We need a six-axis industrial robot arm for handling 50 kg. We sell through dealers who build cells for foundries and machine shops, and they keep asking for one that can take a casting out of a machine, hold it against a grinding belt and put it down finished. It has to reach 2050 mm from the base axis to the axis where the wrist bends. The load's centre may lie up to 150 mm in front of the tool face, and the belt can twist the part about the tool's axis with 100 N m. The base must cover the full circle with no dead sector. The wrist must bend half a turn each way, so the part can be shown to the belt from both sides without regripping. I want 150°/s on the first three axes and 220°/s on the wrist axes, repeating within ±0.1 mm.

The tool face is ISO 9409-1-100-6-M8. Our floor plates have four M20 threads at 455 x 470 mm. It runs from our existing cabinet: 200 V three-phase for six servo axes, 90 V for brakes, 5 V for encoders. Keep it under 650 kg, and to IP54, because there's grinding dust and splash. No cable may hang across the base, shoulder or elbow joint, and we need one air line as far as the elbow. If the control fails at full speed, the first three axes must still stop mechanically; renewing a part afterwards is fine. A dealer's fitter must be able to change a motor or the whole wrist in the cell, and the arm must still know its position after being unplugged for a move.

We'll build 400 a year. It's a middle-priced machine: cost matters, but not ahead of uptime. We have machining, gear cutting, sheet metal, welding, paint and assembly, and regular suppliers for castings, forgings, mouldings, extrusions, heat treatment, electronics and bought drives.

## Design

**What 50 kg at full stretch asks**

The links are 870 mm from shoulder to elbow, then 1016 mm along a forearm line 170 mm above the elbow axis. With the shoulder 150 mm ahead of the base axis, that gives 150 + 870 + 1030 = 2050 mm.

The load's centre lies 360 mm from the J5 axis: 210 to the tool face and 150 beyond. At the worst wrist position it is 1.43 m from J3 and 2.30 m from J2. J3 then carries 491 N x 1.43 m = 0.70 kN m, plus about 0.40 for an estimated 33 kg of forearm and wrist body and 17 kg of tilting housing. The belt's twist brings this to about 1.13 kN m. J2 carries 1.13 kN m of load and about 1.7 of links, some 2.85 kN m with the belt.

**A wrist that folds past the forearm**

An in-line wrist keeps the tool on the forearm's axis, but its housing would meet the forearm before half a turn. I set the J6 axis 200 mm to the side instead. Folded back, the housing's Ø156 flange passes the Ø146 wrist collar with 200 - 78 - 73 = 49 mm to spare, so J5 can turn ±190°. The price is load on J4: up to about 270 N m with belt and housing, against 310 rated.

**Where the wrist motors go**

Putting the J5 and J6 motors at the wrist adds 9 kg there, or 91 N m at J3. The shafts and mitre gears saved would give part of that back, but J3 has only about 40 to spare. Their cables would also have to twist through J4's ±360°. All three wrist motors therefore sit behind the elbow. J4 turns the forearm, a tube inside it drives J5, and a shaft inside the tube drives J6 through mitre gears. No wire runs beyond the elbow.

The Ø17 J6 shaft spans about 720 mm free. Its first whirl is near (π/0.72)² x 0.00425 x 5170 = 418 rad/s, or 4000 rpm. It turns at 41 x 59.2 = 2430 rpm.

**Motor and reducer on each axis**

Cycloidal reducers carry each joint on their own main bearings, so the castings need no seats for main bearings. Motor and gearing give:

| Axis | Whole ratio | Needed, N m | Rated, N m | Speed, °/s | Motor, rpm |
|---|---|---|---|---|---|
| J1 | 127 | acceleration | 2548 | 175 | 3710 |
| J2 | 129 | 2850 | 3090 | 175 | 3760 |
| J3 | 122 | 1130 | 1170 | 175 | 3560 |
| J4 | 99.5 | 270 | 310 | 250 | 4140 |
| J5 | 84.8 | 195 | 265 | 250 | 3530 |
| J6 | 71.8 | 100 | 215 | 355 | 4250 |

The three larger motors may run at 4000 rpm and the wrist motors at 5000. J1 turns an estimated 770 kg m² at full stretch, rotor and gears included, so its 6370 N m peak needs at least 770 x 3.05 / 6370 = 0.37 s to reach full speed.

**Getting the harness through three joints**

Outside loops would catch on machine doors. J1 and J3 have hollow reducers, with their motors beside the axis driving a centre gear. A steel pipe keeps grease off the harness, and an acetal liner keeps the wires off the steel. J2 can stay solid with its motor on the axis, which saves a gear pair. There the harness goes round by a duct and enters the arm's hub from the other side.

The wires lie loose between clamps set at mid-range. J1 twists them 180° over 0.55 m and J3 135° over 0.4 m, about 340° per metre at most. The air hose goes the same way to a union on the elbow.

**Castings, heavy below and light above**

The pedestal is cast iron; turret and upper arm are ductile iron. The arm's beam is about 140 x 144 mm with 9 mm walls. That is a second moment of about 13.9 million mm⁴, so its bending lets the 50 kg sag by 491 x (2300³ - 1430³) / (3 x 170,000 x 13.9 million) = 0.6 mm; aluminium, with 0.4 of the stiffness, would give 1.6 mm. Weight from the elbow outward acts on J2 at the longest levers, so those housings are A356. The forearm is Ø118 with an 8 mm wall, and near its root 0.74 kN m / 71,000 mm³ gives about 10 MPa.

At 400 a year, sand casting suits these hollow shapes. Die-casting tools would be spread over too few pieces, and milling from solid would turn most of the metal into chips. The castings need draft, cored rooms and stock on machined faces. The motor covers, hood, duct and lid are cast too. Flat covers and the harness bracket are laser cut.

The spur gears are 16MnCr5, hobbed and case hardened. They run without flank grinding, so each pair has 0.2 mm of backlash. The mitre gears are bought ground in matched pairs and set by shims. The long shafts are 42CrMo4.

**A full circle and still a hard stop**

A fixed Ø36 pin would stop the turret's dog about 7° short of half a turn. The pin therefore rocks 17° each way on a Ø12 dowel, and the dog is caught only beyond ±180°. A crash brings an estimated 3.6 kJ, which bends the dog's stem; dog and pin are then renewed. J2 meets rubber bumpers, but the load alone brings 50 x 2.30² x 3.05² / 2 = 1.2 kJ, far more than their 18 to 20 mm of rubber can take up. Behind them J2 needs crushable stops before release, sized for load, links and rotor together and for the weight that goes on pulling while they crush; they may cost some of its swing. J3's lug crushes an eye of a replaceable dog. That takes up 35 kN x 17 mm = 0.6 kJ, but the load brings 50 x 1.43² x 3.05² / 2 = 0.48 kJ, and forearm, wrist and rotor an estimated 0.3 more. So J3 needs a dog that takes up more before release, with a lug and an arm that bear its force.

**Building it and mending it**

Pins, the J1, J3 and J4 wheels and the bearings beside them are pressed on bare parts, so no reducer bearing takes the force. The turret goes on the pedestal, then the J2 drive, upper arm, elbow, forearm and wrist. The harness's lower end is threaded with bare contacts, which go into their sockets last.

Each motor comes out with its pinion. The three wheels behind the elbow get smaller toward the motors, so each pinion clears those in front. The wrist comes off on twelve M8 screws and slides off two splines. Four R20 cells on the rear panel keep the encoders' counts.

**Check against the brief**

- 50 kg, centre 150 mm out, with 100 N m of twist: not yet met, since the elbow housing lacks the usual safety factor against fatigue. The torque is reached by calculation, but on J2 and J3 it isn't shown until the castings are weighed: on estimated link weights J3 has about 3% in hand, and J2 8% before the elbow's wall is thickened. Heavier links would need stronger drives there.
- Reach: met, 2050 mm.
- Speeds: the gearing and the motors' top speeds allow 175°/s on J1 to J3 and 250°/s or more on the wrist, but not surely with the full load at its longest lever. The motors lose torque above a base speed, which is 81°/s on J2, 98°/s on J3, 181°/s on J4 and 212°/s on J5. At 150°/s J2 asks 2850 x 2.62 / 0.8 = 9.3 kW of a 5.5 kW motor, and J3 3.7 kW of 2.5. The motors' short-time curves must cover this, or larger motors go in; then it is to be tested.
- Full circle at the base: met, ±180°. Wrist bend: met, ±190°, for parts that reach under 200 - 72 = 128 mm from the tool's axis. Wider ones meet the forearm's ribs, so the buyer must give the part sizes.
- Repeatability ±0.1 mm: to be tested. J1's spur backlash alone allows 0.2 / 141 / 34.86 x 2050 = 0.08 mm in total at the wrist.
- Mass: met, an estimated 560 kg against 650.
- IP54: to be tested. J3's motor has no cover, and the housings round the other five are open where cables enter, so the motors and their plugs must be tight themselves.
- Tool face and floor threads: met, six M8 on Ø100 and four M20 at 455 x 470 mm. Cabinet: the voltages match, but J1 and J2 draw 36 A each, and three times that at peak; whether its amplifier gives this is to be asked.
- Cables: met at the three joints. Sleeved loops do stand beside the elbow.
- Air line to the elbow: met.
- Mechanical stops: not yet met on J2, whose bumpers take up too little, nor on J3, whose dog takes up 0.6 of about 0.8 kJ; all three axes are to be tested by a crash at full speed. J1's dog takes up 4.7 kN m x 0.86 = 4.0 kJ, little above the estimated 3.6, so the push of a live motor must be added and the stem sized for it.
- Motor and wrist change in the cell: met, with the arm propped first, since each brake leaves with its motor. The harness has no plugs midway and is changed whole.
- Position kept when unplugged: met while the cells last, at least 12 Ah / 6 mA = 2000 h.
- 400 a year: the processes suit it. Price: not costed. Uptime: the life of reducers, gears and harness is still to be worked out.

The elbow housing has the thinnest fatigue margin. Beside the hood I estimate 75 MPa of amplitude at peak torque, about as much as sand-cast A356-T6 bears, so it needs a load test first. A crack there would drop the forearm and its load, so before that test and before release the wall beside the hood must be thickened until it has the safety factor usual for castings. The gap to the hood leaves it 13 mm at most, so a calculation must first show that this is enough. The added weight comes out of the 240 N m that J2 has in hand. The model has none of these changes yet: its elbow wall beside the hood is still the thin one, J2 has no crushable stops behind its bumpers, J3's dog is still the weak one, and the stem of J1's dog isn't yet sized for a live motor.

design.py (build123d, millimetres) builds the pieces and their assembly, and ends with product, the parts list, where each made piece names the folder of its shop programs. Its other words: bodies: what moves as one, the first standing still; joins: how the copies of a body hold; joints: a tree, each at 0 in the pose drawn; stops: copies that meet at the end of a range; couples: gears, screws, belts and cables; followers: pushed along until they touch; order: each copy with the way it comes from, and how far; show: about six seconds of the product at work; stands: false if it is held, hung or bolted down; mounted: what a wall, door or bench holds; pushed: stays until it is moved on; yearly: how many are made in a year; spec: the ratings, loads, sizes and flows of such a product; drives: what moves each axis; tools: tool points with their payload; harnesses: wires and cables with their ends, holds and runs, cut to length. Part 1 of 5:

FILE: design.py
"""Six-axis industrial arm with an offset wrist: 50 kg payload, 2050 mm reach.

Each link has its own frame on its joint: x forward, y to the robot's left, z up. Castings and covers are
drawn in their link's frame; round pieces and bought units about their own z axis.
"""
import math
from bisect import bisect
from collections import Counter, namedtuple
from functools import cache

from build123d import *


def facing(way, x=0, y=0, z=0):
    """The plane through a point that looks along "+x", "-y" and so on."""
    normal = [(axis == way[1]) * (1 if way[0] == "+" else -1) for axis in "xyz"]
    return Plane((x, y, z), x_dir=(0, 1, 0) if way[1] == "x" else (1, 0, 0), z_dir=normal)


def level(z):
    """Sketch plane with x, y."""
    return Plane.XY.offset(z)


def side(y):
    """Sketch plane with x, z."""
    return Plane.XZ.offset(-y)


def front(x):
    """Sketch plane with y, z."""
    return Plane.YZ.offset(x)


def turned_over(plane):
    return Plane(plane.origin, x_dir=plane.x_dir, z_dir=-plane.z_dir)


def polar(radius, angle):
    return radius * math.cos(math.radians(angle)), radius * math.sin(math.radians(angle))


def circle_of(diameter, count, start=0, spread=(0,)):
    """Evenly spaced spots on a circle, or evenly spaced clusters of them."""
    return tuple(polar(diameter / 2, start + 360 * k / count + s) for k in range(count) for s in spread)


def oblong(u0, u1, v0, v1, radius=0):
    return ((u0, v0, radius), (u1, v0, radius), (u1, v1, radius), (u0, v1, radius))


def both_sides(corners):
    """An outline that is symmetric about v = 0, from its half with v < 0."""
    return (*corners, *((u, -v, r) for u, v, r in reversed(corners) if v))


# ---- Axes ----
SHOULDER_X, SHOULDER_Z = 150, 565
UPPER_ARM, ELBOW_RISE, FOREARM = 870, 170, 1016
WRIST_OFFSET, FLANGE_REACH = 200, 210
ARM_LEAN, FOREARM_DIP, WRIST_BEND = -30, 50, 35
PAYLOAD_KG = 50

# ---- Shop sizes ----
LEAD = 0.8  # lead-in chamfer of seats and shafts
JOURNAL = 0.01  # k5 to m5, on the seats of bearings and pressed gears
SLIP = 0.01  # g6, off the seat whose gear is clamped by a nut
LAND = 0.05  # h11, off a seal's land that a bearing has to pass
PRESS = {12: 0.025, 32: 0.02, 60: 0.03, 80: 0.06, 120: 0.07}  # interference of a gear, by shaft; it goes on warm, and no bearing takes the force
BONDED = 0.03  # H7, in the seat of an outer ring: it is bonded where it locates its shaft, and slides where it doesn't
PLAY = 0.03  # h7, off a pilot
SEAL_GRIP = 0.2  # on the outside of a lip seal
RUNNING = 0.1  # between the parts of a bought unit
COVER_WALL, SHEET = 4, 3
PITCH = {3: 0.5, 4: 0.7, 5: 0.8, 6: 1, 8: 1.25, 10: 1.5, 12: 1.75, 16: 2, 20: 2.5}
CLEARANCE = {3: 3.4, 4: 4.5, 5: 5.5, 6: 6.6, 8: 9, 10: 11, 12: 13.5, 16: 17.5, 20: 22}
HEAD = {3: 5.5, 4: 7, 5: 8.5, 6: 10, 8: 13, 10: 16, 12: 18, 16: 24, 20: 30}  # ISO 4762
HEX_KEY = {3: 2.5, 4: 3, 5: 4, 6: 5, 8: 6, 10: 8, 12: 10, 16: 14, 20: 17}
COUNTERBORE = {4: 8, 5: 10, 6: 12, 8: 15, 10: 18, 12: 20, 16: 26}
Key = namedtuple("Key", "width sunk proud")
KEYS = {12: Key(4, 2.5, 1.5), 19: Key(6, 3.5, 2.5), 24: Key(8, 4, 3), 30: Key(8, 3, 2), 32: Key(8, 3, 2), 35: Key(10, 5, 3),
        60: Key(8, 3, 2), 80: Key(8, 4, 3), 120: Key(10, 5, 3)}  # DIN 6885 sections, by shaft; the hollow shafts take low ones
DOWEL_D, DOWEL_LENGTH = 8, 20
DOWEL_HOLE = DOWEL_LENGTH / 2 + 1  # the deeper of a dowel's two holes
# Beside a pilot or a round dowel the second locator is a diamond pin, which only clocks: its lands stand square to the line between the two.
DIAMOND_SHANK, DIAMOND_HEAD, DIAMOND_FLATS = DOWEL_D + 0.02, DOWEL_D - 0.08, (6.4, 60)  # p6; over the lands; the flats' width and angle
BEARINGS = {"6824": (120, 150, 16), "6816": (80, 100, 10), "16014": (70, 110, 13), "6907": (35, 55, 10), "69/32": (32, 52, 10), "6006": (30, 55, 13), "6806": (30, 42, 7),
            "6802": (15, 24, 5), "6901": (12, 24, 6), "6801": (12, 21, 5)}  # bore, outside, width
DRY_BEARING = "69/32"  # sealed and greased for life; the others are open, and run in the gears' grease
LIP_SEALS = {"J1": (100, 125, 12), "J3": (62, 80, 8), "Forearm": (32, 52, 7), "Tube": (14, 20, 3), "Cartridge": (35, 62, 7), "Quill": (15, 24, 7)}
O_RING_CORD, O_RING_GROOVE = 2.5, (3.4, 2)  # groove width and depth

# ---- Cycloidal reducers: z = 0 is the carrier's face, +z runs into the unit ----
Reducer = namedtuple("Reducer", "name ratio rated peak kg height body rim flange pilot carrier spigot bore input rim_spots carrier_spots dowel")
J2_CLUSTERS = circle_of(236, 3, -90, (-14, 0, 14)) + circle_of(188, 3, -90, (-9, 9))
J5_RIM_SPOTS = tuple(polar(84, WRIST_BEND + s * angle) for angle in (7, 21, 59, 77, 95, 113, 131) for s in (-1, 1))  # none lies under the wrist body
REDUCERS = {
    1: Reducer("hollow cycloidal reducer size 260C", 34.86, 2548, 6370, 62, 115, 320, 380, (65, 100), 320, 280, 130, 100, 132, circle_of(350, 16, 11.25), circle_of(230, 12, 15), polar(90, 0)),
    2: Reducer("cycloidal reducer size 380", 129, 3724, 9310, 46, 108, 300, 360, (65, 93), 300, 272, 110, 0, 52, circle_of(332, 24, 7.5), J2_CLUSTERS, polar(105, -30)),
    3: Reducer("hollow cycloidal reducer size 120C", 36.75, 1176, 2940, 19.5, 60, 200, 250, (18, 38), 200, 172, 85, 62, 90, circle_of(226, 12, 25), circle_of(118, 12, 15), polar(76, 90)),
    4: Reducer("hollow cycloidal reducer size 35C", 36.57, 343, 857, 10.5, 84, 162, 194, (54, 74), 160, 154, 70, 36, 66, circle_of(178, 16, 11.25), circle_of(142, 12, 15), polar(52, 0)),
    5: Reducer("hollow cycloidal reducer size 27C", 35.57, 265, 662, 8.5, 64, 150, 184, (8, 15), 150, 132, 84, 21, 38, J5_RIM_SPOTS, circle_of(108, 8, 22.5), polar(54, 0)),
    6: Reducer("cycloidal reducer size 25N", 41, 245, 612, 5, 57, 150, 150, (2, 47), 110, 96, 24, 0, 18, circle_of(132, 12, 15), circle_of(44, 6, 0), polar(38, 90)),
}
SPIGOT, CASE_GAP, CARRIER_WAIST, SHIELD = 5, 2, 14, 1.5
CENTRE_GEARS = (1, 3, 4)  # their input is a sleeve with a spur wheel
CASE_TURNS = {1: 0, 3: FOREARM_DIP - ARM_LEAN, 5: WRIST_BEND}  # on these axes the carrier stands still, and the case has turned so far
GREASE_WAYS = {1: (7, [(0, 126)]), 2: (7, [polar(108, 232)]), 3: (7, [(-30, 68)]), 4: (7, [(0, 50)]), 5: (10, circle_of(64, 6, 30)), 6: (0, [])}  # through the carriers: size and spots
PEDESTAL_TOP, ARM_FOOT_FACE, ARM_HEAD_FACE, FOREARM_ROOT, WRIST_FACE, FLANGE_BACK = 100, 135, 138, 220, -76, -23
CARRIER_AT = {1: ("base", facing("+z", z=PEDESTAL_TOP)), 2: ("upper arm", facing("-y", y=ARM_FOOT_FACE)),
              3: ("upper arm", facing("-y", 0, ARM_HEAD_FACE, UPPER_ARM)), 4: ("forearm", facing("-x", FOREARM_ROOT)),
              5: ("wrist", facing("-y", y=WRIST_FACE)), 6: ("flange", facing("-z", z=FLANGE_BACK))}
CASE_AT = {1: ("turret", facing("+z", z=PEDESTAL_TOP)), 2: ("turret", facing("-y", SHOULDER_X, ARM_FOOT_FACE, SHOULDER_Z)),
           3: ("elbow", facing("-y", y=ARM_HEAD_FACE)), 4: ("elbow", facing("-x", FOREARM_ROOT, 0, ELBOW_RISE)),
           5: ("tilt", facing("-y", y=WRIST_FACE)), 6: ("tilt", facing("-x", FLANGE_REACH + FLANGE_BACK, -WRIST_OFFSET))}
SKIRT_BOTTOM = PEDESTAL_TOP + REDUCERS[1].flange[1]
SHOULDER_FACE = ARM_FOOT_FACE - REDUCERS[2].flange[1]
ELBOW_FACE = ARM_HEAD_FACE - REDUCERS[3].flange[1]
ELBOW_NOSE = FOREARM_ROOT - REDUCERS[4].flange[1]
DRUM_FACE = WRIST_FACE - REDUCERS[5].flange[1]
TILT_NOSE = FLANGE_REACH + FLANGE_BACK - REDUCERS[6].flange[1]

# ---- Servo motors: z = 0 is the flange, the shaft points to +z ----
Motor = namedtuple("Motor", "name kg square plate stator brake encoder cap pilot circle shaft reach tap amps")
LARGE = Motor("AC servo motor 200 V 5.5 kW, 30 N m at 36 A up to 1750 rpm, 4000 rpm at most", 26, 174, 18, 190, 70, 65, 96, 114.3, 200, 35, 79, 10, 36)
MEDIUM = Motor("AC servo motor 200 V 2.5 kW, 12 N m at 14.5 A up to 2000 rpm, 4000 rpm at most", 12, 130, 14, 140, 50, 50, 84, 110, 145, 24, 45, 8, 14.5)
SMALL = Motor("AC servo motor 200 V 1.25 kW, 4 N m at 6 A up to 3000 rpm, 5000 rpm at most", 4.5, 90, 10, 100, 32, 36, 70, 80, 100, 19, 50, 6, 6)
MOTORS = {1: LARGE, 2: LARGE, 3: MEDIUM, 4: SMALL, 5: SMALL, 6: SMALL}
MOTOR_PILOT, MOTOR_COLLAR, LARGE_MOTOR_CORE = 3, 6, 106
Outlet = namedtuple("Outlet", "at back d signal_at")  # the power socket's place, its mouth behind the stator and its size; the encoder socket's place
OUTLETS = {LARGE: Outlet((103, -60), 46, 40, (106, 19)), MEDIUM: Outlet((84, 19), 20, 24, (84, -19))}
SMALL_SOCKET = (21, -34)

# ---- Spur pairs: "start" is the wheel's face toward its reducer, from the carrier's face ----
Pair = namedtuple("Pair", "module pinion wheel width start bore hub toward")
# The wrist's wheels get smaller toward the motors, so that each pinion is drawn out past those in front of it.
PAIRS = {1: Pair(2.5, 31, 113, 22, 150, 120, 4, 195), 3: Pair(2, 25, 83, 16, 70, 80, 2, 190),
         4: Pair(1.5, 25, 68, 12, 130, 60, 0, -239), 5: Pair(1.5, 26, 62, 12, 147, 30, 14, -50), 6: Pair(1.5, 32, 56, 12, 163, 12, 6, -150)}
WHEEL_HUBS = {1: 134, 3: 92, 5: 44, 6: 24}
NUT_RECESS, HUB_POCKET, SLEEVE_MOUTH = (60, 7.25), (28, 11), (47, 11)  # in the J5 wheel, the motor plate and the J4 input: diameter, depth
# The spur teeth run as hardened. Of a pair's 0.2 of backlash the quench may take 0.1, and 0.1 of centre error another 0.07; the shop grinds no flanks
BACKLASH, MITRE_BACKLASH = 0.1, 0.05  # off the teeth of each gear
J1_MOTOR_FACE, J2_MOTOR_FACE, J3_MOTOR_FACE, WRIST_MOTOR_FACE = 330, -40, 22, 25
PINION_SHANK = {1: 56, 3: 40, 4: 32, 5: 32, 6: 32}
PINION_POCKET = 26
END_WASHERS = {1: (10.5, 46, 4), 3: (8.4, 32, 3), 4: (6.4, 24, 3)}  # bore, outside, thickness
END_SCREWS, J2_INPUT_WEB = {1: (10, 20), 2: (10, 30), 3: (8, 16), 4: (6, 16)}, 17  # they draw each pinion against its motor's collar


def centre_distance(axis):
    pair = PAIRS[axis]
    return pair.module * (pair.pinion + pair.wheel) / 2


def pinion_centre(axis):
    return CASE_AT[min(axis, 4)][1].from_local_coords(polar(centre_distance(axis), PAIRS[axis].toward))


MOTOR_AT = {1: ("turret", facing("-z", pinion_centre(1).X, pinion_centre(1).Y, J1_MOTOR_FACE)),
            2: ("turret", Plane((SHOULDER_X, J2_MOTOR_FACE, SHOULDER_Z), x_dir=(0, 0, -1), z_dir=(0, 1, 0))),
            3: ("elbow", facing("+y", pinion_centre(3).X, J3_MOTOR_FACE, pinion_centre(3).Z)),
            **{k: ("elbow", Plane((WRIST_MOTOR_FACE, pinion_centre(k).Y, pinion_centre(k).Z), x_dir=(0, -1, 0), z_dir=(1, 0, 0))) for k in (4, 5, 6)}}

# ---- Mitre gears and wrist shafts: lengths from the point where the axes meet ----
Mitre = namedtuple("Mitre", "module teeth face bore hub front back shim")
OUTER_MITRE, INNER_MITRE = Mitre(2.5, 30, 12, 32, 48, 31, 61, 45), Mitre(2.5, 20, 10, 12, 24, 20, 36, 18)
SHIM = 1  # DIN 988, behind each mitre gear: picked in steps of 0.05 to set the mesh
# Each gear of the J6 train is shrunk on, P6 on k5. At its loosest the fit alone holds 27 N m against a peak of 19, so the key only backs it up.
END_WASHER, END_SCREW = (4.3, 16, 2), (4, 12)  # they draw the gear home
TUBE_D, TUBE_BORE, QUILL_D, QUILL_BORE, CROSS_D, SPINDLE_D = 34, 19, 40, 20, 15, 17
SHAFT_D = 17  # the J6 shaft spans the forearm free: it would whirl at 4000 rpm, and turns at 2500 at most
TUBE_MOUTH = (22, 44)  # takes the J6 spline sleeve
TUBE_KEY, SHAFT_KEY = 16, 14  # key lengths
TUBE_SPACER, SHAFT_SPACER, TUBE_NUT, TUBE_NUT_PITCH = (30, 36, 2), (12, 16, 2), (30, 45, 7), 1.5  # the nut is a KM6 of DIN 981
NUT_SLOT, TAB_SLOT = (5, 2), (6, 2.7)  # width and depth, in the nut and in the tube's thread
TAB_WASHER = dict(ring=38, outside=49, thick=1.25, tabs=13, tab=4.8, tongue=2.5, bent=4)  # MB6 of DIN 5406
Circlip = namedtuple("Circlip", "standard seat groove free thick slot")
CIRCLIPS = {"Tube": Circlip("DIN 471", 32, 30.3, 37.5, 1.5, 1.6), "Forearm": Circlip("DIN 472", 52, 55, 46.5, 2, 2.15), "Neck": Circlip("DIN 472", 55, 58, 49, 2, 2.15)}
# The wrist comes off on its flange screws and slides off two splines. Each sleeve is bonded on the wrist's stub; that of J6 engages first.
Spline = namedtuple("Spline", "module teeth sleeve start end stub shaft")  # the sleeve's outside and ends; where the teeth lie on the stub and on the long shaft
SPLINES = {5: Spline(1, 32, 42, 178, 220, (190, 206), (208, 222)), 6: Spline(0.6, 21, 19, 208, 248, (217, 229), (231, 250))}
SPLINE_PLAY = 0.03
# The J5 sleeve's cuff slides over an O-ring on the tube. With the quill's and the tube's lip seals it shuts both splines in a room that is packed with moly grease.
CUFF_BORE, CUFF_END, CUFF_O_RING = 34.5, 246, 239
CUFF_GROOVE = (CUFF_BORE - 2 * O_RING_GROOVE[1], *(CUFF_O_RING + s * O_RING_GROOVE[0] / 2 for s in (-1, 1)))
CARTRIDGE = dict(flange=100, flange_length=8, pilot=80, pilot_length=30, neck=68, bore=49, rear_bearing=150, o_ring=156, play=0.06)  # both pilots are H7/f7
END_FLOAT = 0.5  # behind an outer ring that slides

# ---- Cable pipes and their lip seals ----
Pipe = namedtuple("Pipe", "bore flange length seal_at")
PIPES = {1: Pipe(92, 116, 204, 194), 3: Pipe(56, 74, 112, 100)}
PIPE_FLANGE, PIPE_BAND = 3, (0.07, 25)  # interference and length of the pressed band
# An acetal liner runs through each pipe and the casting behind it. Its collar is shut in between the pipe's flange and the floor of the carrier's seat.
Liner = namedtuple("Liner", "bore collar start end hole")  # hole: the cored hole that it passes
LINERS = {1: Liner(84, 108, -27, 205, 98), 3: Liner(50, 72, -23, 115, 62)}
LINER_SEAT, LINER_PLAY = 12, 0.4
J1_LINER_NECK = 60  # a bell mouth at the top keeps the harness near the J1 axis, and 16 or more from the steel
DECK_HOLE, DECK_GROMMET = 104, (26, 44, 0.25, (5, -12))  # the grommet's bore, the root circle of its lips, its slits, and the bore's place on the straight way to the saddle

# ---- Pedestal ----
PEDESTAL_REAR, PEDESTAL_FRONT, PEDESTAL_HALF, FOOT_THICK = -270, 265, 275, 26
PEDESTAL_PLAN = both_sides(((PEDESTAL_REAR, -PEDESTAL_HALF, 36), (-175, -PEDESTAL_HALF, 30), (-105, -222, 60), (100, -222, 60), (170, -PEDESTAL_HALF, 30), (PEDESTAL_FRONT, -PEDESTAL_HALF, 36)))
PEDESTAL_DRUM = ((0, 10), (428, 10), (416, 97, 16), (296, 97), (292, PEDESTAL_TOP))
PEDESTAL_ROOM = ((0, -10), (404, -10), (394, 76, 12), (0, 76))
OUTLET_RIB = oblong(-14, 14, 190, 214, 5)  # carries the J1 grease outlet
ANCHORS, ANCHOR_HOLE, ANCHOR_SEAT = [(x, y) for x in (-230, 225) for y in (-235, 235)], 24, 44  # for M20
BOX_FRONT, BOX_HALF, BOX_TOP, BOX_WALL = -194, 174, 170, 10  # connector box
PANEL, PANEL_WINDOW, PANEL_THICK = oblong(-166, 166, 20, 162, 8), oblong(-146, 146, 38, 144, 10), 6
FOAM, PANEL_SPACER = 6, (6.4, 10, 4)  # the gasket's free thickness, and the spacers that the panel is screwed down on
PANEL_INSIDE = PEDESTAL_REAR - PANEL_SPACER[2]
PANEL_FACE = PANEL_INSIDE - PANEL_THICK
Socket = namedtuple("Socket", "end at size length insert contacts pitch amps mm2")
SOCKETS = {"Power socket": Socket("main", (-74, 58), "24B", 140, "frame with five two-pole modules and a blank", (5, 2), 14.7, 70, 16),
           "Elbow power socket": Socket("power", (-88, 122), "16B", 113, "one insert", (8, 4), 7, 16, 4),
           "Signal socket": Socket("signal", (52, 58), "10B", 93, "one insert", (7, 6), 5, 10, 2.5)}  # bulkhead housings
BATTERY_Y, BATTERY_Z, BATTERY_BOX, BATTERY_SCREWS = 62, 125, (168, 72, 39), 154
CELL, CELL_PITCH = (33, 61), 35  # R20 cells
BOARD, BOARD_AT, BOARD_HOLES, STANDOFF = (70, 44, 1.6), (BATTERY_Y + 20, 116), (60, 34), 8
BATTERY_LEAD, AIR_INLET = (BATTERY_Y - 65, 116), (124, 58)  # y, z on the panel
LEAD_BUSH, AIR_INLET_THREAD = 12, 14
STOP_X, STOP_PAD_TOP, STOP_THICK = 248, 128, 25
STOP_PAD = oblong(190, 281, -92, 92, 20)
STOP_PLAN = both_sides(((219, -84, 18), (262, -84, 18), (276, -40, 30), (276, -14, 9), (305, -12, 11)))
STOP_PIN, STOP_PIN_FOOT, STOP_PIN_TOP = 36, 54, 196
STOP_PIVOT, STOP_PIVOT_Z, STOP_SWING = (12, 60), 70, 17  # the pin rocks on a dowel, so many degrees each way
STOP_WELL, STOP_WELL_FLOOR = oblong(STOP_X - 20, STOP_X + 20, -40, 40, 11), 46
# A crash at full speed and reach brings 3.6 kJ, with rotor and gears. The dog's stem yields at 4.7 kN m and hardens to 6.7: it takes that up
# in 31 to 44 degrees, and would lift off the pin only at 49. Dog and pin are then renewed.
DOG_X, DOG_SEAT, DOG_FLANGE, DOG_DOWEL = (-270, -235), 292, 27, (16, 30)
DOG = ((-62, DOG_SEAT, 0), (-62, DOG_SEAT - DOG_FLANGE, 2), (-21, DOG_SEAT - DOG_FLANGE, 11), (-10, 176, 3), (10, 176, 3), (21, DOG_SEAT - DOG_FLANGE, 11), (62, DOG_SEAT - DOG_FLANGE, 2), (62, DOG_SEAT, 0))  # y, z

# ---- Turret ----
DECK, DUCT_SEAT = 311, 315
SKIRT = ((458, 220, 4), (434, 221, 3), (432, 233, 4), (412, 234, 4), (402, DECK, 16), (0, DECK))
TURRET_ROOM = ((0, 190), (306, 190), (306, 236), (376, 236, 8), (372, 297, 8), (180, 297, 6), (176, 277), (92, 277), (92, DECK + 4), (0, DECK + 4))
DOG_NOTCH, DOG_LEDGE = oblong(-320, -232, -170, 90), oblong(-272, -200, 20, 66, 12)  # under and beside the J1 motor's boss
DOG_RECESS, DOG_RECESS_DEPTH = oblong(-302, DOG_X[1] + 1, -76, 80, 11), 3
LEDGE_HOLES = tuple(polar(212, 16 * k) for k in range(-5, 6) if k not in (0, 1))  # the upright and the bumper stand at the two left out
SHOULDER_BOSS = (24, 22, 4)  # degrees forward of the top, diameter, height
SKIRT_PAD = (14, 24, 186)  # first angle, sweep, underside
J1_BOSS_HALF, J1_EAR, J1_POCKET = 98, 109, (150, 232, 312)
SHOULDER_D, SHOULDER_BACK, SHOULDER_ROOM = 364, -8, (270, 8)
SHOULDER_SCALLOP = ((-8, -21), 56)  # x, y and diameter: room for the harness over the J1 axis
UPRIGHT = ((55, 300, 0), (170, 226, 0), (222, 226, 0), (230, 335, 120), (296, 465, 0), (150, 565, 0), (8, 460, 0), (55, 390, 60))
COVE, COVE_HEEL = 30, 2  # radius of the cove at the upright's foot, and of its turn round the heel
TUB = ((44, 355, 10), (305, 355, 6), (305, 435, 8), (256, 512, 20), (256, 641, 20), (226, 671, 20), (74, 671, 20), (44, 641, 20))
TUB_END, TUB_WALL, TUB_FLANGE = -172, 8, 12
TUB_FOOT, TUB_SUMP = oblong(50, 150, -125, 0, 25), oblong(76, 224, 366, 414, 14)
TUB_HOLE = (-112, 420, 56)  # y, z and diameter of the cable way
Bumper = namedtuple("Bumper", "d height thread stud")
BUMPER_AT, BUMPER, REAR_BUMPER = (224, 76, 298), Bumper(74, 18, 12, 14), Bumper(50, 20, 10, 14)
BUMPER_PAD, BUMPER_SHELF = oblong(34, 121, 254, 340, 16), oblong(34, 96, 224, 262, 8)  # y, z
TUB_BOSSES = ((Plane((238, -56, 663), z_dir=(1, 0, 1)), 22), (Plane((279, -44, 483), z_dir=(11, 0, 7)), 12))  # face and diameter
POST_AT, POST_FLATS, POST_LENGTH, POST_STUD = (-76, 162), 32, 114, (12, 40)  # carries the rear J2 bumper
DUCT_FOOT, DUCT_FOOT_THICK = ((168, 88, 10), (168, 122, 10), (62, 200, 20), (46, 300, 8), (-76, 300, 8), (-96, 140, 12), (40, 140, 30), (120, 88, 20)), 10
DUCT_FOOT_SPOTS = ((150, 108), (46, 180), POST_AT)
J2_COVER_RIM = ((50, 392, 14), (278, 392, 14), (286, 440, 20), (252, 510, 20), (252, 639, 20), (224, 667, 20), (76, 667, 20), (50, 639, 20))
J2_COVER_WAIST = (-240, ((53, 410, 14), (256, 410, 14), (268, 452, 20), (247, 510, 20), (247, 612, 20), (197, 662, 20), (103, 662, 20), (53, 612, 20)))
J2_COVER_END = ((78, 432, 14), (200, 432, 14), (222, 468, 20), (225, 510, 20), (225, 596, 20), (181, 640, 20), (119, 640, 20), (78, 596, 20))
J2_COVER_TIP, J2_COVER_FLANGE = -378, (17, 6)  # flange width and thickness
J1_COVER = ((J1_MOTOR_FACE, oblong(-98, 139, -98, 98, 20)), (668, oblong(-92, 133, -92, 92, 40)), (722, oblong(-62, 72, -52, 84, 16)), (838, oblong(-56, 64, -46, 80, 14)))
J1_COVER_WALLS = (1.6, 1.35, 1.25, 1.1)  # of the usual wall: thicker toward the gate
J1_COVER_NOTCH = oblong(-60, 60, -20, 130, 20)

# ---- Cable duct on the left of the shoulder ----
DUCT_FLOOR = DUCT_SEAT + DUCT_FOOT_THICK
DUCT_LEG, DUCT_MOUTH, DUCT_WALL = (-53, 23, 397), 175, 6  # x from, x to, top
DUCT_LUGS, DUCT_LUG_THICK = oblong(-73, 43, 225, 298, 8), 24
DUCT_TONGUES = ((oblong(134, 160, 467, 477, 3), 282), (oblong(138, 156, 473, 484, 3), 276))  # two steps under the hub: x and z, and the tip's y
HUB_D, HUB_BORE, HUB_END, HUB_GAP = 152, 128, 303, 4
DUCT_EYE = (84, ((0, 0), (-10, 14)))  # the way into the hub, drawn out toward the harness: diameter and centres
TRAY_BACK, TRAY_FACE, TRAY_RIM, LID_TOP = 316, 345, 17, 378
TRAY = ((-70, 312, 14), (52, 312, 14), (212, 535, 30), (206, 622, 30), (150, 652, 30), (84, 615, 40), (-70, 392, 30))
LID_CROWN = ((-52, 322, 10), (2, 322, 10), (112, 478, 12), (142, 612, 12), (132, 636, 10), (96, 606, 30), (-52, 388, 24))
LID_SPOTS = ((45, 321), (118, 420), (192, 523), (188, 620), (74, 583), (10, 491), (-61, 380))

# ---- Upper arm. Rows: z, inner face y and half width, shoulder y and half width, outer face y and half width ----
ARM_ROWS = ((0, 84, 180, 228, 152, 281, 58), (50, 84, 173, 225, 143, 281, 58), (100, 84, 152, 220, 124, 281, 59), (165, 86, 116, 214, 100, 281, 61),
            (256, 100, 88, 206, 77, 281, 64), (340, 119, 77, 202, 71, 281, 67), (440, 128, 73, 198, 71, 272, 68), (690, 128, 72, 186, 71, 246, 69),
            (745, 141, 70, 185, 69, 237, 68), (800, 143, 68, 184, 67, 228, 66))
ARM_WALL, ARM_CORNER, ARM_ROOM_FROM = 9, 16, 180
FOOT_POCKET, FOOT_RECESS, FOOT_FLOOR, NECK_HALF, NECK_OUT = 308, 272, 165, 46, 276
FOOT_INNER_CUT = ((60, -200, 0), (ARM_FOOT_FACE + 3, -200, 0), (ARM_FOOT_FACE + 3, -100, 22), (88, -88, 14), (88, 220, 0), (60, 220, 0))  # y, z
FOOT_OUTER_CUT = ((174, -200, 0), (320, -200, 0), (320, -62, 0), (224, -62, 10), (174, -96, 20))
NECK_BLEND, HUB_BLEND = ((-70, 24, 0), (70, 24, 0), (NECK_HALF - 1, 64, 50), (NECK_HALF - 1, 100, 0), (1 - NECK_HALF, 100, 0), (1 - NECK_HALF, 64, 50)), 14  # x, z: from the hub into the neck
ARM_PASSAGE = oblong(-37, 37, 180, 270, 14)
PASSAGE_MOUTH = ((-60, 16, 0), (60, 16, 0), (38, 62, 50), (36, 96, 0), (-36, 96, 0), (-38, 62, 50))  # x, z: it flares into the hub, so that no edge meets the harness
STRIKER, STRIKER_SPAN = ((40, 236, 10), (79, 219.4, 6), (143, 288, 6), (40, 300, 10)), (58, 124)  # x, z: its face lands flat on the J2 bumper at 137 degrees
FOOT_RIB, FOOT_RIB_DIP, FOOT_RIB_TOP = oblong(70, 142, -8, 8, 3), 22, 222  # from the hub to the rim, at the front and the rear
ARM_HEAD, ARM_HEAD_OUT = ((-73, 755, 12), (73, 755, 12), (101, 935, 36), (52, 984, 50), (-52, 984, 50), (-101, 935, 36)), 231
ARM_HEAD_WALL, ARM_HEAD_FLOOR = 16, 160
ARM_HEAD_COVER = ((-78.4, 790, 8), (78.4, 790, 8), *ARM_HEAD[2:])
ARM_HEAD_SPOTS = tuple((s * x, z) for x, z in ((71, 802), (81, 865), (89, 928), (36, 974)) for s in (-1, 1))
# The elbow's lug meets one of the J3 dog's two eyes, close to its root. A crash at full speed brings 0.55 kJ: the eye is crushed by 17 at 35 kN, and the dog is then renewed.
J3_DOG_SPAN, J3_DOG_EYE, J3_DOG_Z = (109, 124), (59.5, 735, 37, 25), 726  # y from and to; an eye's x, z, outside and bore; the height of screws and dowel
J3_DOG_BAR, J3_DOG_PAD = ((-40, 710, 10), (40, 710, 10), (54, 724, 0), (54, 742, 0), (-54, 742, 0), (-54, 724, 0)), oblong(-42, 42, 706, 744, 8)
LUG_RELIEF = ((58, 706, 12), (110, 680, 0), (110, 790, 0), (58, 758, 8))  # x, z: room for the lug's tip in each flank while the eye is crushed
ARM_HATCH, ARM_HATCH_FACE, ARM_HATCH_RIM = oblong(-55, 55, 132, 282, 10), 283, 18
WINDOW_CORNER = 25  # of the openings under hatch and head cover, round which the arm's torsion passes
ARM_HATCH_SPOTS = tuple((x, z) for x in (-46, 46) for z in (144, 270))

# ---- Elbow ----
GEARBOX = ((-150, 55, 22), (17, 55, 12), (17, 98, 24), (97, 170, 16), (97, 283, 22), (-150, 283, 22))  # y, z
GEARBOX_FACE, GEARBOX_FRONT, GEARBOX_SHOULDER = 42, 64, (100, oblong(-92, 84, 84, 258, 50))
NOSE_D, GEAR_ROOM, PINION_CLEAR, GEAR_ROOM_END = 202, 108, 7, 96
# A bearing in this web carries the J4 input sleeve beside its wheel, and through the sleeve the J5 and J6 wheels; the J4 wheel passes its seat.
GEAR_WEB, GEAR_WEB_BEARING, GEAR_WEB_WAYS = (102, 120), 118, circle_of(132, 2, 90)  # x from and to, the bearing's front, the grease holes
BARREL = ((0, 30), (194, 30, 8), (198, 64, 5), (264, 66, 8))  # diameter, y
J3_ROOM, J3_POCKET, J3_BOSS, J3_BOSS_TOP = (178, 49), (62, 71, 45, 84), oblong(-68, 68, -68, 68, 18), 90
ELBOW_LUG, ELBOW_LUG_TIP, ELBOW_LUG_BLEND = ((116, 60, 3), (157, 54, 5), (139, 98, 60), (106, 128, 5), (95, 90, 3)), 156, 9
ELBOW_LUG_FOOT = ((36, ((118, -8, 3), (126, 36, 8), (118, 84, 60), (90, 118, 8), (66, 96, 3))),
                  (ELBOW_FACE, ((124, -8, 3), (164, 44, 8), (140, 99, 60), (97, 139, 8), (66, 108, 3))))  # y, and corners in x, z
ELBOW_CHEEK = ((-22, 60, 0), (43, 60, 0), (43, 0, 0), (120, 0, 0), (120, 50, 40), (136, 72, 0), (136, 94, 30), (66, 176, 0), (56, 176, 0), (16, 134, 70), (-22, 129, 0))  # x, z
ELBOW_CHEEK_SECTION = ((34, -4, 0), (ELBOW_FACE, -4, 0), (ELBOW_FACE, 180, 0), (-44, 180, 0), (-44, 60, 12), (24, 52, 44))  # y, z: it sweeps out under the nose
HOOD_CLEARANCE = (BARREL[0][1] - GEARBOX[1][0], 43, 12)  # in the cheek: how far round the hood, its floor's x and the floor's fillet, which runs out flush into the barrel's back
ELBOW_BUMPS, ELBOW_BUMP = ((-39, 263), (51, 259), (-94, 237)), ((0, 60), (36, 60), (30, 93, 13), (0, 93))  # y, z; diameter, x
ELBOW_FIN = ((-20, 110, 0), (-20, 150, 6), (-72, 150, 20), (-164, 112, 8), (-154, 82, 8), (-90, 76, 0))
ELBOW_TAB, ELBOW_TAB_SPAN = oblong(46, 62, -18, 70, 3), (-140, -116)  # carries the harness bracket
BRACKET, BRACKET_THICK = ((-220, -18, 6), (-116, -18, 6), (-116, 48, 6), (-142, 48, 10), (-220, 18, 6)), 6  # y, z
BRACKET_FACE = ELBOW_TAB[0][0] - BRACKET_THICK
ELBOW_APRON, ELBOW_APRON_ARC = ((90, 34), (124, 34, 6), (125, -48, 2), (131, -48, 3), (131, 70), (90, 70)), (42, 130)  # radius, y; first angle and sweep
HOOD_END, HOOD_TAIL = -153, ((-146, 59, 18), (13.5, 59, 10), (13.5, 100, 26), (92, 171, 14), (92, 272, 16), (-146, 272, 16))
HOOD_SLOT = oblong(-137, 70, 126, 265, 12)  # x, z: open to the rim, so that the hood comes off with the motors plugged in
HOOD_SIDE_PLATE, HOOD_REGISTER = oblong(-62, GEARBOX_FACE - 1, 127.5, 263.5, 4), 19
PLATE_INSET, PLATE_DOWELS = COVER_WALL + 0.5, ((-128, 125), (2, 268))  # y, z
AIR_OUTLET, AIR_PORT_Z, AIR_STUD = (53, -94, 283), 15, (10, 12)
COIL_D, COIL_TURNS, COIL_STEP, HOSE_D, HOSE_BORE = 70, 3, (44, 0, -22), 8, 5

# ---- Forearm: diameter, x; the rib in x, radius ----
FOREARM_END, ROOT_FLANGE, TIP_FLANGE = 850, 54, 26
TIP_GRIP, TIP_SPREAD, TIP_SEAT = 24, 17, (107, 50)  # the wrist screws' seats between the ribs: flange left, degrees each way, inner diameter and cutter
FOREARM_SKIN = ((164, FOREARM_ROOT + ROOT_FLANGE, 3), (120, FOREARM_ROOT + ROOT_FLANGE, 3), (118, 300, 30), (118, 705, 150), (98, 790, 100),
                (98, FOREARM_END - TIP_FLANGE, 4), (142, FOREARM_END - TIP_FLANGE, 2))
FOREARM_ROOM = ((42, 256), (102, 274, 10), (102, 700, 100), (80, 790, 60))
FOREARM_RIB = ((680, 40, 0), (830, 40, 0), (830, 68, 0), (765, 62, 60), (728, 72, 10), (698, 72, 8))

# ---- Wrist ----
WRIST_BACK = FOREARM_END - FOREARM
WRIST_PIPE, WRIST_BEND_R, WRIST_WALL = 114, 70, 7
WRIST_COLLAR = ((146, -134, 10), (WRIST_PIPE, -116, 16))
WRIST_FLARE = ((0, 20), (76, 20), (150, 66, 10))
WRIST_PAD = Plane((16, 25, 0), x_dir=(-1, 1, 0), z_dir=(1, 1, 0))
WRIST_PLATE, WRIST_WINDOW = both_sides(((-38, -27, 7), (58, -27, 8), (74, 0, 9))), oblong(-20, 38, -13, 13, 10)
WRIST_WINDOW_DEPTH = 20
WRIST_FLAT, WRIST_FLAT_TOP = ((-84, -22, 8), (-22, -56, 8), (-8, -34, 8), (-42, 2, 20), (-84, 8, 8)), 58  # on top of the bend
WRIST_PLATE_SPOTS = ((-29, -18), (-29, 18), (50, -18), (50, 18), (63, 0))
DRUM_D, DRUM_END, DRUM_ROOM = 184, -175, (156, -146)
DRUM_POCKET = ((42, -144), (42, -166, 6), (72, -166, 6), (73, -144))  # radius, y
NECK_D, NECK_TOP, NECK_ROOM, TILT_FLANGE = 126, -40, (96, 60), (156, 20)
MITRE_ROOM = ((0, -140), (66, -140), (66, -208, 8), (48, -216, 6), (0, -216))  # diameter, y: open to the drum
NECK_PADS = ((oblong(25, 80, -224, -192, 8), 70), (oblong(100, 124, -210, -190, 5), 68), (oblong(104, 124, -174, -160, 5), 62))  # plan, top
GREASE_BYPASS = ((-165, -12), (-165, 12))  # y, z: from the neck past the J6 bearing to the mitre gears
J6_BEARING_AT = 40  # the mitre's thrust passes from the shaft's collar through this bearing to a circlip
NECK_CLIP = J6_BEARING_AT + BEARINGS["6006"][2] + CIRCLIPS["Neck"].thick  # the loaded flank of its groove
# ISO 9409-1-100-6-M8: rim 125 h8, recess 63 H7, six M8 and a pin hole of 8 H7 on a circle of 100
TOOL_D, TOOL_RIM, TOOL_RECESS, TOOL_CIRCLE, TOOL_STEP = 146, 125, 63, 100, 6
TOOL_GROOVE = (TOOL_D - 3, -13, -11)  # diameter, from, to

# ---- Harness saddles: piece, link, the face that they stand on; the cable runs along that plane's y ----
SADDLE = (30, 16, 12)
J1_TWIST_TOP, J3_TWIST_END = 624, -208  # the harness is free to twist as far as here
SADDLES = (("Pedestal", "base", Plane((-145, 0, 76), x_dir=(0, 1, 0), z_dir=(0, 0, -1))),
           ("Turret", "turret", Plane((26, -24, J1_TWIST_TOP), x_dir=(0, 1, 0), z_dir=(-1, 0, 0))),
           ("Turret", "turret", Plane((TUB[0][0], -130, J1_TWIST_TOP), x_dir=(0, 1, 0), z_dir=(-1, 0, 0))),
           ("Turret", "turret", Plane((24, 70, DECK), x_dir=(4, 1, 0), z_dir=(0, 0, 1))),
           ("Cable duct", "turret", Plane((52, TRAY_BACK + 15, 446), x_dir=(5, 0, -4), z_dir=(0, 1, 0))),
           ("Upper arm", "upper arm", Plane((0, 190, 240), x_dir=(1, 0, 0), z_dir=(0, 1, 0))),
           ("Harness bracket", "elbow", Plane((BRACKET_FACE, J3_TWIST_END, 0), x_dir=(0, 0, 1), z_dir=(-1, 0, 0))),
           ("Elbow housing", "elbow", Plane((58, -150, 120), x_dir=(1, 0, 0), z_dir=(0, -1, 0))))

# ---- Earth screws of the pieces that no motor earths: the wire leaves along the plane's x ----
EARTH_SCREW, EARTH_WASHER = (6, 10), (6.4, 11, 2)
EARTHS = (("Connector panel", "base", Plane((PANEL_INSIDE, -132, 90), x_dir=(0, 1, 0), z_dir=(1, 0, 0))),
          ("Pedestal", "base", Plane((-128, -100, 76), x_dir=(-1, 0, 0), z_dir=(0, 0, -1))),
          ("Upper arm", "upper arm", Plane((-22, FOOT_FLOOR, -10), x_dir=(0, 0, 1), z_dir=(0, 1, 0))),
          ("Cable duct", "turret", Plane((80, TRAY_BACK + 15, 546), x_dir=(-1, 0, -4), z_dir=(0, 1, 0))))

# ---- Grease ports: piece, link, mouth, depth of the drilling. Nipples and plugs seal in their threads, which are precoated ----
# New grease enters on the motor's side of a reducer, and drives the old through it and its carrier to the outlet in the next link.
# The vents only bleed the gear rooms at the first fill, and stay shut at a change.
GREASE_THREAD, GREASE_PLUG, BYPASS_D = 8, 10, 10
GREASE_RING = 9  # bore of the O-ring where a carrier's way meets its link
WAY_MOUTH = {k: CARRIER_AT[k][1].from_local_coords(GREASE_WAYS[k][1][0]) for k in (1, 2, 3, 4)}
WAY_DEPTH = {1: 14, 2: 14, 3: 11, 4: 16}  # from the carrier's face to the outlet's drilling
GREASE_INLETS = (("Turret", "turret", facing("+z", -10, -142, DECK), 20), ("Turret", "turret", facing("-y", 268, SHOULDER_BACK, 610), 22),
                 ("Elbow housing", "elbow", facing("-y", 30, 30, -66), 24), ("Elbow housing", "elbow", facing("+z", 53, 42, 283), 42),
                 ("Tilting housing", "tilt", facing("-z", 95, -WRIST_OFFSET, -NECK_D / 2 - 3), 24))
GREASE_VENTS = (("Turret", "turret", facing("+z", -104, 98, DECK), 20), ("Turret", "turret", facing("-y", SHOULDER_X, SHOULDER_BACK, 688), 22),
                ("Elbow housing", "elbow", Plane((0, 62, 0), z_dir=(4, 0, -1)).offset(134), 48), ("Elbow housing", "elbow", facing("+y", 84, 105, 182), 58))
GREASE_OUTLETS = (("Wrist body", "wrist", facing("-z", -95, 0, -WRIST_PIPE / 2 - 7), 20),
                  ("Pedestal", "base", facing("+y", WAY_MOUTH[1].X, 212, PEDESTAL_TOP - WAY_DEPTH[1]), 85),
                  ("Upper arm", "upper arm", facing("+y", WAY_MOUTH[2].X, FOOT_FLOOR, WAY_MOUTH[2].Z), 20),
                  ("Upper arm", "upper arm", facing("+z", WAY_MOUTH[3].X, ARM_HEAD_FACE + WAY_DEPTH[3], ARM_HEAD[3][1]), 45),
                  ("Forearm", "forearm", facing("-z", FOREARM_ROOT + WAY_DEPTH[4], WAY_MOUTH[4].Y, -FOREARM_SKIN[0][0] / 2), 31))
GREASE_PLUGS = GREASE_VENTS + GREASE_OUTLETS

# ---- Screws: the plane is the face under the heads or their washers, looking out; "sunk" is the depth of a counterbore or spot face ----
# The cap screws are of class 12.9. All are set with a sealing thread locker.
# The M8 at both ends of the forearm stand on hardened washers and milled seats, and are tightened to 30 N m: 22 kN, and 160 MPa on the aluminium.
HARD_WASHER = (8.4, 16, 3)
Screws = namedtuple("Screws", "link plane spots d length grip through into sunk washer", defaults=(0, 0))
Hole = namedtuple("Hole", "kind at out d depth")  # kind: drill, flat, ream or tap


def from_outside(link, plane, spots, depth, *rest):
    """Screws that go along +z of a unit's plane, with their heads at that depth."""
    return Screws(link, turned_over(plane.offset(depth)), tuple((u, -v) for u, v in spots), *rest)


def case_screws(axis, d, length, into, sunk=0):
    unit = REDUCERS[axis]
    return from_outside(*CASE_AT[axis], unit.rim_spots, unit.flange[0] + sunk, d, length, unit.flange[1] - unit.flange[0] - sunk, None, into, sunk)


def carrier_screws(axis, d, length, grip, through, sunk, washer=0):
    return from_outside(*CARRIER_AT[axis], REDUCERS[axis].carrier_spots, -grip, d, length, grip, through, None, sunk, washer)


def motor_screws(axis, d, length, into):
    motor = MOTORS[axis]
    return from_outside(*MOTOR_AT[axis], circle_of(motor.circle, 4, 45), -motor.plate, d, length, motor.plate, None, into)


def corners_of(size, centre=(0, 0)):
    return tuple((centre[0] + a * size[0] / 2, centre[1] + b * size[1] / 2) for a in (-1, 1) for b in (-1, 1))


def socket_screws(socket, centre=(0, 0)):
    return corners_of((socket.length - 10, 32), centre)


def battery_screws(z):
    return tuple((BATTERY_Y + sense * BATTERY_SCREWS / 2, z) for sense in (-1, 1))


J1_COVER_SPOTS = ((-J1_EAR, 0), (0, -J1_EAR), (0, J1_EAR))
J1_COVER_SEAT = facing("+z", *MOTOR_AT[1][1].origin)
PLATE_SIDE = GEARBOX[0][0] + PLATE_INSET
DOG_FACE = facing("-z", sum(DOG_X) / 2, 0, DOG_SEAT)
J3_DOG_FACE = facing("-y", 0, J3_DOG_SPAN[1], J3_DOG_Z)
DOGS = (("Turret", "Stop dog", "turret", DOG_FACE), ("Upper arm", "J3 stop dog", "upper arm", J3_DOG_FACE))
SCREWS = {
    "J1 carrier screw": carrier_screws(1, 16, 45, 22, "Pedestal", 4),
    "J2 carrier screw": carrier_screws(2, 16, 50, 28, "Upper arm", 4),
    "J3 carrier screw": carrier_screws(3, 12, 35, 20, "Upper arm", 4),
    "J4 carrier screw": carrier_screws(4, 8, 70, ROOT_FLANGE, "Forearm", 0, HARD_WASHER[2]),
    "J5 carrier screw": Screws("wrist", CARRIER_AT[5][1].offset(56), REDUCERS[5].carrier_spots, 8, 70, 56, None, "Wrist body"),
    "J6 carrier screw": carrier_screws(6, 10, 20, 7, "Tool flange", 10),
    "J1 case screw": case_screws(1, 12, 50, "Turret"),
    "J2 case screw": case_screws(2, 12, 45, "Turret"),
    "J3 case screw": case_screws(3, 10, 35, "Elbow housing"),
    "J4 case screw": case_screws(4, 8, 35, "Elbow housing"),
    "J5 case screw": case_screws(5, 6, 16, "Tilting housing"),
    "J6 case screw": case_screws(6, 6, 50, "Tilting housing", 7),
    "J1 motor screw": motor_screws(1, 12, 35, "Turret"),
    "J2 motor screw": motor_screws(2, 12, 35, "Turret"),
    "J3 motor screw": motor_screws(3, 8, 30, "Elbow housing"),
    **{f"J{k} motor screw": motor_screws(k, 6, 20, "Motor plate") for k in (4, 5, 6)},
    "Wrist screw": Screws("forearm", facing("-x", FOREARM_END - TIP_GRIP), circle_of(125, 4, 45, (-TIP_SPREAD, 0, TIP_SPREAD)), 8, 45, TIP_GRIP, "Forearm", "Wrist body", 0, HARD_WASHER[2]),
    "Cartridge screw": Screws("wrist", facing("-x", WRIST_BACK - CARTRIDGE["flange_length"]), circle_of(90, 4, 45), 4, 16, CARTRIDGE["flange_length"], None, "Wrist body"),
    "Stop screw": Screws("base", level(STOP_PAD_TOP + STOP_THICK), ((240, -66), (240, 66)), 20, 50, STOP_THICK, "Stop bracket", "Pedestal"),
    "Dog screw": Screws("turret", DOG_FACE.offset(DOG_FLANGE - 1), ((0, -44), (0, 44)), 16, 50, DOG_FLANGE - 1, "Stop dog", "Turret", 1),
    "J3 dog screw": Screws("upper arm", facing("-y", 0, J3_DOG_SPAN[1] - 8, J3_DOG_Z), ((-24, 0), (24, 0)), 10, 25, 8, "J3 stop dog", "Upper arm", 7),
    "Panel screw": from_outside("base", front(PANEL_FACE), (*corners_of((312, 124), (0, 91)), (-156, 91), (156, 91), (0, 28), (-34, 153)), 0, 6, 20, PANEL_THICK + PANEL_SPACER[2], "Connector panel", "Pedestal"),

    "Socket screw": from_outside("base", front(PANEL_FACE), tuple(p for s in SOCKETS.values() for p in socket_screws(s, s.at)), -4, 4, 10, 4, None, "Connector panel"),
    "Battery box screw": from_outside("base", front(PANEL_FACE), battery_screws(BATTERY_Z - 16), -4, 4, 10, 4, None, "Connector panel"),
    "Battery lid screw": from_outside("base", front(PANEL_FACE), battery_screws(BATTERY_Z), -BATTERY_BOX[2] - SHEET, 4, 12, SHEET, None, None),
    "Board screw": Screws("base", front(PANEL_INSIDE + STANDOFF + BOARD[2]), corners_of(BOARD_HOLES, BOARD_AT), 3, 6, BOARD[2], None, None),
    "J1 cover screw": Screws("turret", J1_COVER_SEAT.offset(8), J1_COVER_SPOTS, 6, 16, 8, "J1 motor cover", "Turret"),
    "J2 cover screw": Screws("turret", side(TUB_END - 6), ((41, 420), (41, 620), (150, 676), (261, 620), (264, 510), (295, 438), (160, 383)), 6, 16, 6, "J2 motor cover", "Turret"),
    "Duct foot screw": Screws("turret", level(DUCT_FLOOR), DUCT_FOOT_SPOTS[:2], 12, 25, DUCT_FOOT_THICK, "Duct foot", "Turret"),
    "Duct screw": from_outside("turret", level(DUCT_SEAT), corners_of((96, 42), (-15, 263)), 0, 8, 25, DUCT_FOOT_THICK, "Duct foot", "Cable duct"),
    "Duct lid screw": from_outside("turret", side(TRAY_FACE + 6), LID_SPOTS, 0, 6, 16, 6, "Duct lid", "Cable duct", 28),
    "Arm hatch screw": from_outside("upper arm", side(ARM_HATCH_FACE + SHEET), ARM_HATCH_SPOTS, 0, 6, 12, SHEET, "Arm hatch", "Upper arm"),
    "Arm head screw": from_outside("upper arm", side(ARM_HEAD_OUT + SHEET), ARM_HEAD_SPOTS, 0, 6, 12, SHEET, "Arm head cover", "Upper arm"),
    "Motor plate screw": from_outside("elbow", front(WRIST_MOTOR_FACE), ((-22, 264), (-108, 264), (-128, 170), (-128, 80), (-94, 76), (64, 161)), 0, 8, 30, GEARBOX_FACE - WRIST_MOTOR_FACE, "Motor plate", "Elbow housing"),
    "Bracket screw": from_outside("elbow", front(BRACKET_FACE), [(sum(ELBOW_TAB_SPAN) / 2, z) for z in (-6, 36)], 0, 6, 16, BRACKET_THICK, "Harness bracket", "Elbow housing"),
    "Hood top screw": Screws("elbow", level(282), ((33.5, -50), (33.5, 62)), 5, 12, 3.5, "Elbow hood", "Motor plate", 2),
    "Hood side screw": Screws("elbow", side(-149), ((33.5, 100),), 5, 12, 3.5, "Elbow hood", "Motor plate", 2),
    "Hood left screw": Screws("elbow", facing("+y", 33.5, 96, 240), ((0, 0),), 5, 12, 3.5, "Elbow hood", "Motor plate", 2),
    "Side plate screw": Screws("elbow", side(PLATE_SIDE - SHEET), ((33.5, 150), (33.5, 240)), 5, 10, SHEET, "Hood side plate", "Motor plate"),
    "Wrist plate screw": Screws("wrist", WRIST_PAD.offset(SHEET), WRIST_PLATE_SPOTS, 6, 10, SHEET, "Wrist plate", "Wrist body"),
}
BUTTON_HEADS = ("Arm hatch screw", "Arm head screw", "Bracket screw", "Hood top screw", "Hood side screw", "Hood left screw", "Side plate screw")  # ISO 7380
PAINTED_HEADS = ("J5 case screw",)
TAPPED_THROUGH = {"Connector panel": PANEL_THICK, "Harness bracket": BRACKET_THICK}
SADDLE_SCREW = (5, 12, 4)  # diameter, length, grip
LINK_OF_CARRIER = {1: "Pedestal", 2: "Upper arm", 3: "Upper arm", 4: "Forearm", 5: "Wrist body", 6: "Tool flange"}
TOOLING_D = 8.5
TOOLING_HOLES = {"Pedestal": [(facing("+z", 215, y, FOOT_THICK), FOOT_THICK + 1) for y in (-150, 150)],
                 "Upper arm": [(facing("-y", 0, ARM_FOOT_FACE + 3, -146), 38), *((facing("-y", x, ARM_HEAD_FACE, 940), 24) for x in (-66, 66))],
                 "Elbow housing": [(facing("+y", x, ELBOW_FACE - 2, z), 15) for x, z in ((-62, 136), (-110, 112), (-146, 100))]}  # they hold the casting on its fixture
WRIST_DOWEL = (0, 62)  # y, z


def on_shoulder(angle, y, rise=0):
    """The plane that looks out of the shoulder's drum, so many degrees forward of its top."""
    up, forward = polar(1, angle)
    return Plane((SHOULDER_X, y, SHOULDER_Z), z_dir=(forward, 0, up)).offset(SHOULDER_D / 2 + rise)


def foot_rib(sense):
    along, down = polar(1, FOOT_RIB_DIP)
    return Plane((0, FOOT_RIB_TOP, 0), x_dir=(sense * along, 0, -down), z_dir=(0, 1, 0))


# ---- Open threads: mouth, size, depth ----
EYEBOLTS, EYEBOLT_SEAT = corners_of((330, 444)), 36  # the whole robot is slung from four eyebolts M16 of DIN 580
FLOOR_DOWELS = ((-200, -190), (200, 190))  # 12 H7: they put a changed robot back in its place
LIFTING_THREADS = {"Pedestal": [(facing("+z", *spot, FOOT_THICK - 1), 16, FOOT_THICK + 3) for spot in EYEBOLTS],
                   "Turret": [(on_shoulder(0, 12), 16, 22)], "Upper arm": [(facing("+z", 0, 150, ARM_HEAD[3][1]), 12, 22)]}
EQUIPMENT_THREADS = {"Turret": [*((facing("+z", *spot, 234), 6, 10) for spot in LEDGE_HOLES), (TUB_BOSSES[0][0], 8, 15), (facing("+x", BUMPER_AT[0], 109, 269), 6, 10)],
                     "Tilting housing": [(facing("+z", 114, -WRIST_OFFSET, NECK_PADS[1][1]), 6, 10)],
                     "Upper arm": [(foot_rib(sense).shift_origin(foot_rib(sense).from_local_coords((122, 0))), 8, 14) for sense in (-1, 1)],
                     "Elbow housing": [*((facing("+z", 53, y, GEARBOX[-1][1]), 8, 14) for y in (-53, 22)),
                                       *((Plane((0, y, 0), z_dir=(10, 0, -3)).offset(131), 8, 10) for y in (-22, 22))]}

# ---- Zero marks: a reamed hole on each side of a joint. With the arm upright and the forearm and wrist level, gauge pins in them stand in line ----
ZERO_MARK = (4, 6)
ZERO_MARKS = (("Pedestal", facing("-y", 0, -209.5, 80)), ("Turret", facing("-y", 0, -230, 209)),
              ("Turret", facing("-y", SHOULDER_X + 56, SHOULDER_BACK, SHOULDER_Z + 147)), ("Upper arm", facing("-y", 100, STRIKER_SPAN[0], 262.5)),
              ("Upper arm", facing("-x", -91.5, 149, UPPER_ARM)), ("Elbow housing", facing("-x", -173, 74, 0)),
              ("Elbow housing", facing("-y", 128, -102, ELBOW_RISE)), ("Forearm", facing("-y", 230, -82, 0)),
              ("Wrist body", facing("-z", 0, -71.5, -75)), ("Tilting housing", facing("-z", 0, -112, -DRUM_D / 2)),
              ("Tilting housing", facing("-z", 131, -WRIST_OFFSET, -TILT_FLANGE[0] / 2)), ("Tool flange", facing("-y", 0, -TOOL_D / 2, -17.5)))

# ---- Machined seats: the plane is the mouth, looking out; steps are diameter and depth; fits are the steps that are H7 and have a lead-in ----
Seat = namedtuple("Seat", "plane steps fits", defaults=((0,),))


def case_seat(axis, *deeper):
    unit = REDUCERS[axis]
    return Seat(turned_over(CASE_AT[axis][1].offset(unit.flange[1])), ((unit.pilot, min(unit.height - unit.flange[1] + 2, 24)), *deeper))


def carrier_seat(axis, depth, *deeper):
    return Seat(CARRIER_AT[axis][1], ((REDUCERS[axis].spigot, depth), *deeper))


def motor_seat(axis, *deeper):
    """The end of the motor's pilot squeezes an O-ring on the seat's floor."""
    return Seat(turned_over(MOTOR_AT[axis][1]), ((MOTORS[axis].pilot, MOTOR_PILOT + O_RING_GROOVE[1]), *deeper))


def pinion_room(axis):
    return math.ceil(PAIRS[axis].module * (PAIRS[axis].pinion + 2)) + PINION_CLEAR


SEATS = {
    "Pedestal": {"J1 carrier": carrier_seat(1, LINER_SEAT)},
    "Turret": {"J1 case": case_seat(1), "J1 bearing and seal": Seat(facing("-z", z=277), ((150 + BONDED, 15), (138, 17), (125, 29), (DECK_HOLE, 36)), (0, 2)), "J1 motor": motor_seat(1),
               "J2 case": case_seat(2), "J2 motor": motor_seat(2)},
    "Upper arm": {"J2 carrier": carrier_seat(2, 7), "J3 carrier": carrier_seat(3, LINER_SEAT)},
    "Elbow housing": {"J3 case": case_seat(3), "J3 bearing and seal": Seat(facing("+y", y=49), ((100 + BONDED, 9), (92, 11), (80, 19)), (0, 2)), "J3 motor": motor_seat(3), "J4 case": case_seat(4),
                      "J4 input bearing": Seat(facing("+x", GEAR_WEB[1], 0, ELBOW_RISE), ((BEARINGS["16014"][1] + BONDED, GEAR_WEB[1] - GEAR_WEB[0] + 1),))},
    "Motor plate": {**{f"J{k} motor": motor_seat(k, (pinion_room(k), GEARBOX_FACE - WRIST_MOTOR_FACE + 0.5)) for k in (4, 5, 6)},
                    "J6 hub": Seat(facing("+x", GEARBOX_FACE, 0, ELBOW_RISE), (HUB_POCKET,), ())},
    "Forearm": {"J4 carrier and bearing": carrier_seat(4, SPIGOT + O_RING_GROOVE[1], (52 + BONDED, 29), (47, 40))._replace(fits=(0, 1)),
                "cartridge": Seat(facing("+x", FOREARM_END), ((CARTRIDGE["flange"], 14),))},
    "Wrist body": {"cartridge": Seat(facing("-x", WRIST_BACK), ((CARTRIDGE["pilot"], 42),)), "J5 carrier": carrier_seat(5, 36)},
    "Tilting housing": {"J5 case": case_seat(5), "J6 case": case_seat(6),
                        "J6 input bearing": Seat(facing("+x", NECK_ROOM[1], -WRIST_OFFSET), ((55 + BONDED, 42),))},
}

# ---- O-rings between faces: the plane is the face that squeezes them, looking away from them ----
FaceSeal = namedtuple("FaceSeal", "link plane bore")
FACE_SEALS = {**{f"J{k} motor O ring": FaceSeal(link, turned_over(plane.offset(MOTOR_PILOT)), round(MOTORS[k].pilot - 2 * O_RING_CORD)) for k, (link, plane) in MOTOR_AT.items()},
              "J4 carrier O ring": FaceSeal("forearm", CARRIER_AT[4][1].offset(-SPIGOT), 65), "J5 carrier O ring": FaceSeal(*CARRIER_AT[5], 120),
              "Wrist O ring": FaceSeal("wrist", facing("-x", WRIST_BACK), 105), "Wrist plate O ring": FaceSeal("wrist", WRIST_PAD, 55),
              "Battery box O ring": FaceSeal("base", facing("+x", PANEL_FACE, *BATTERY_LEAD), LEAD_BUSH)}
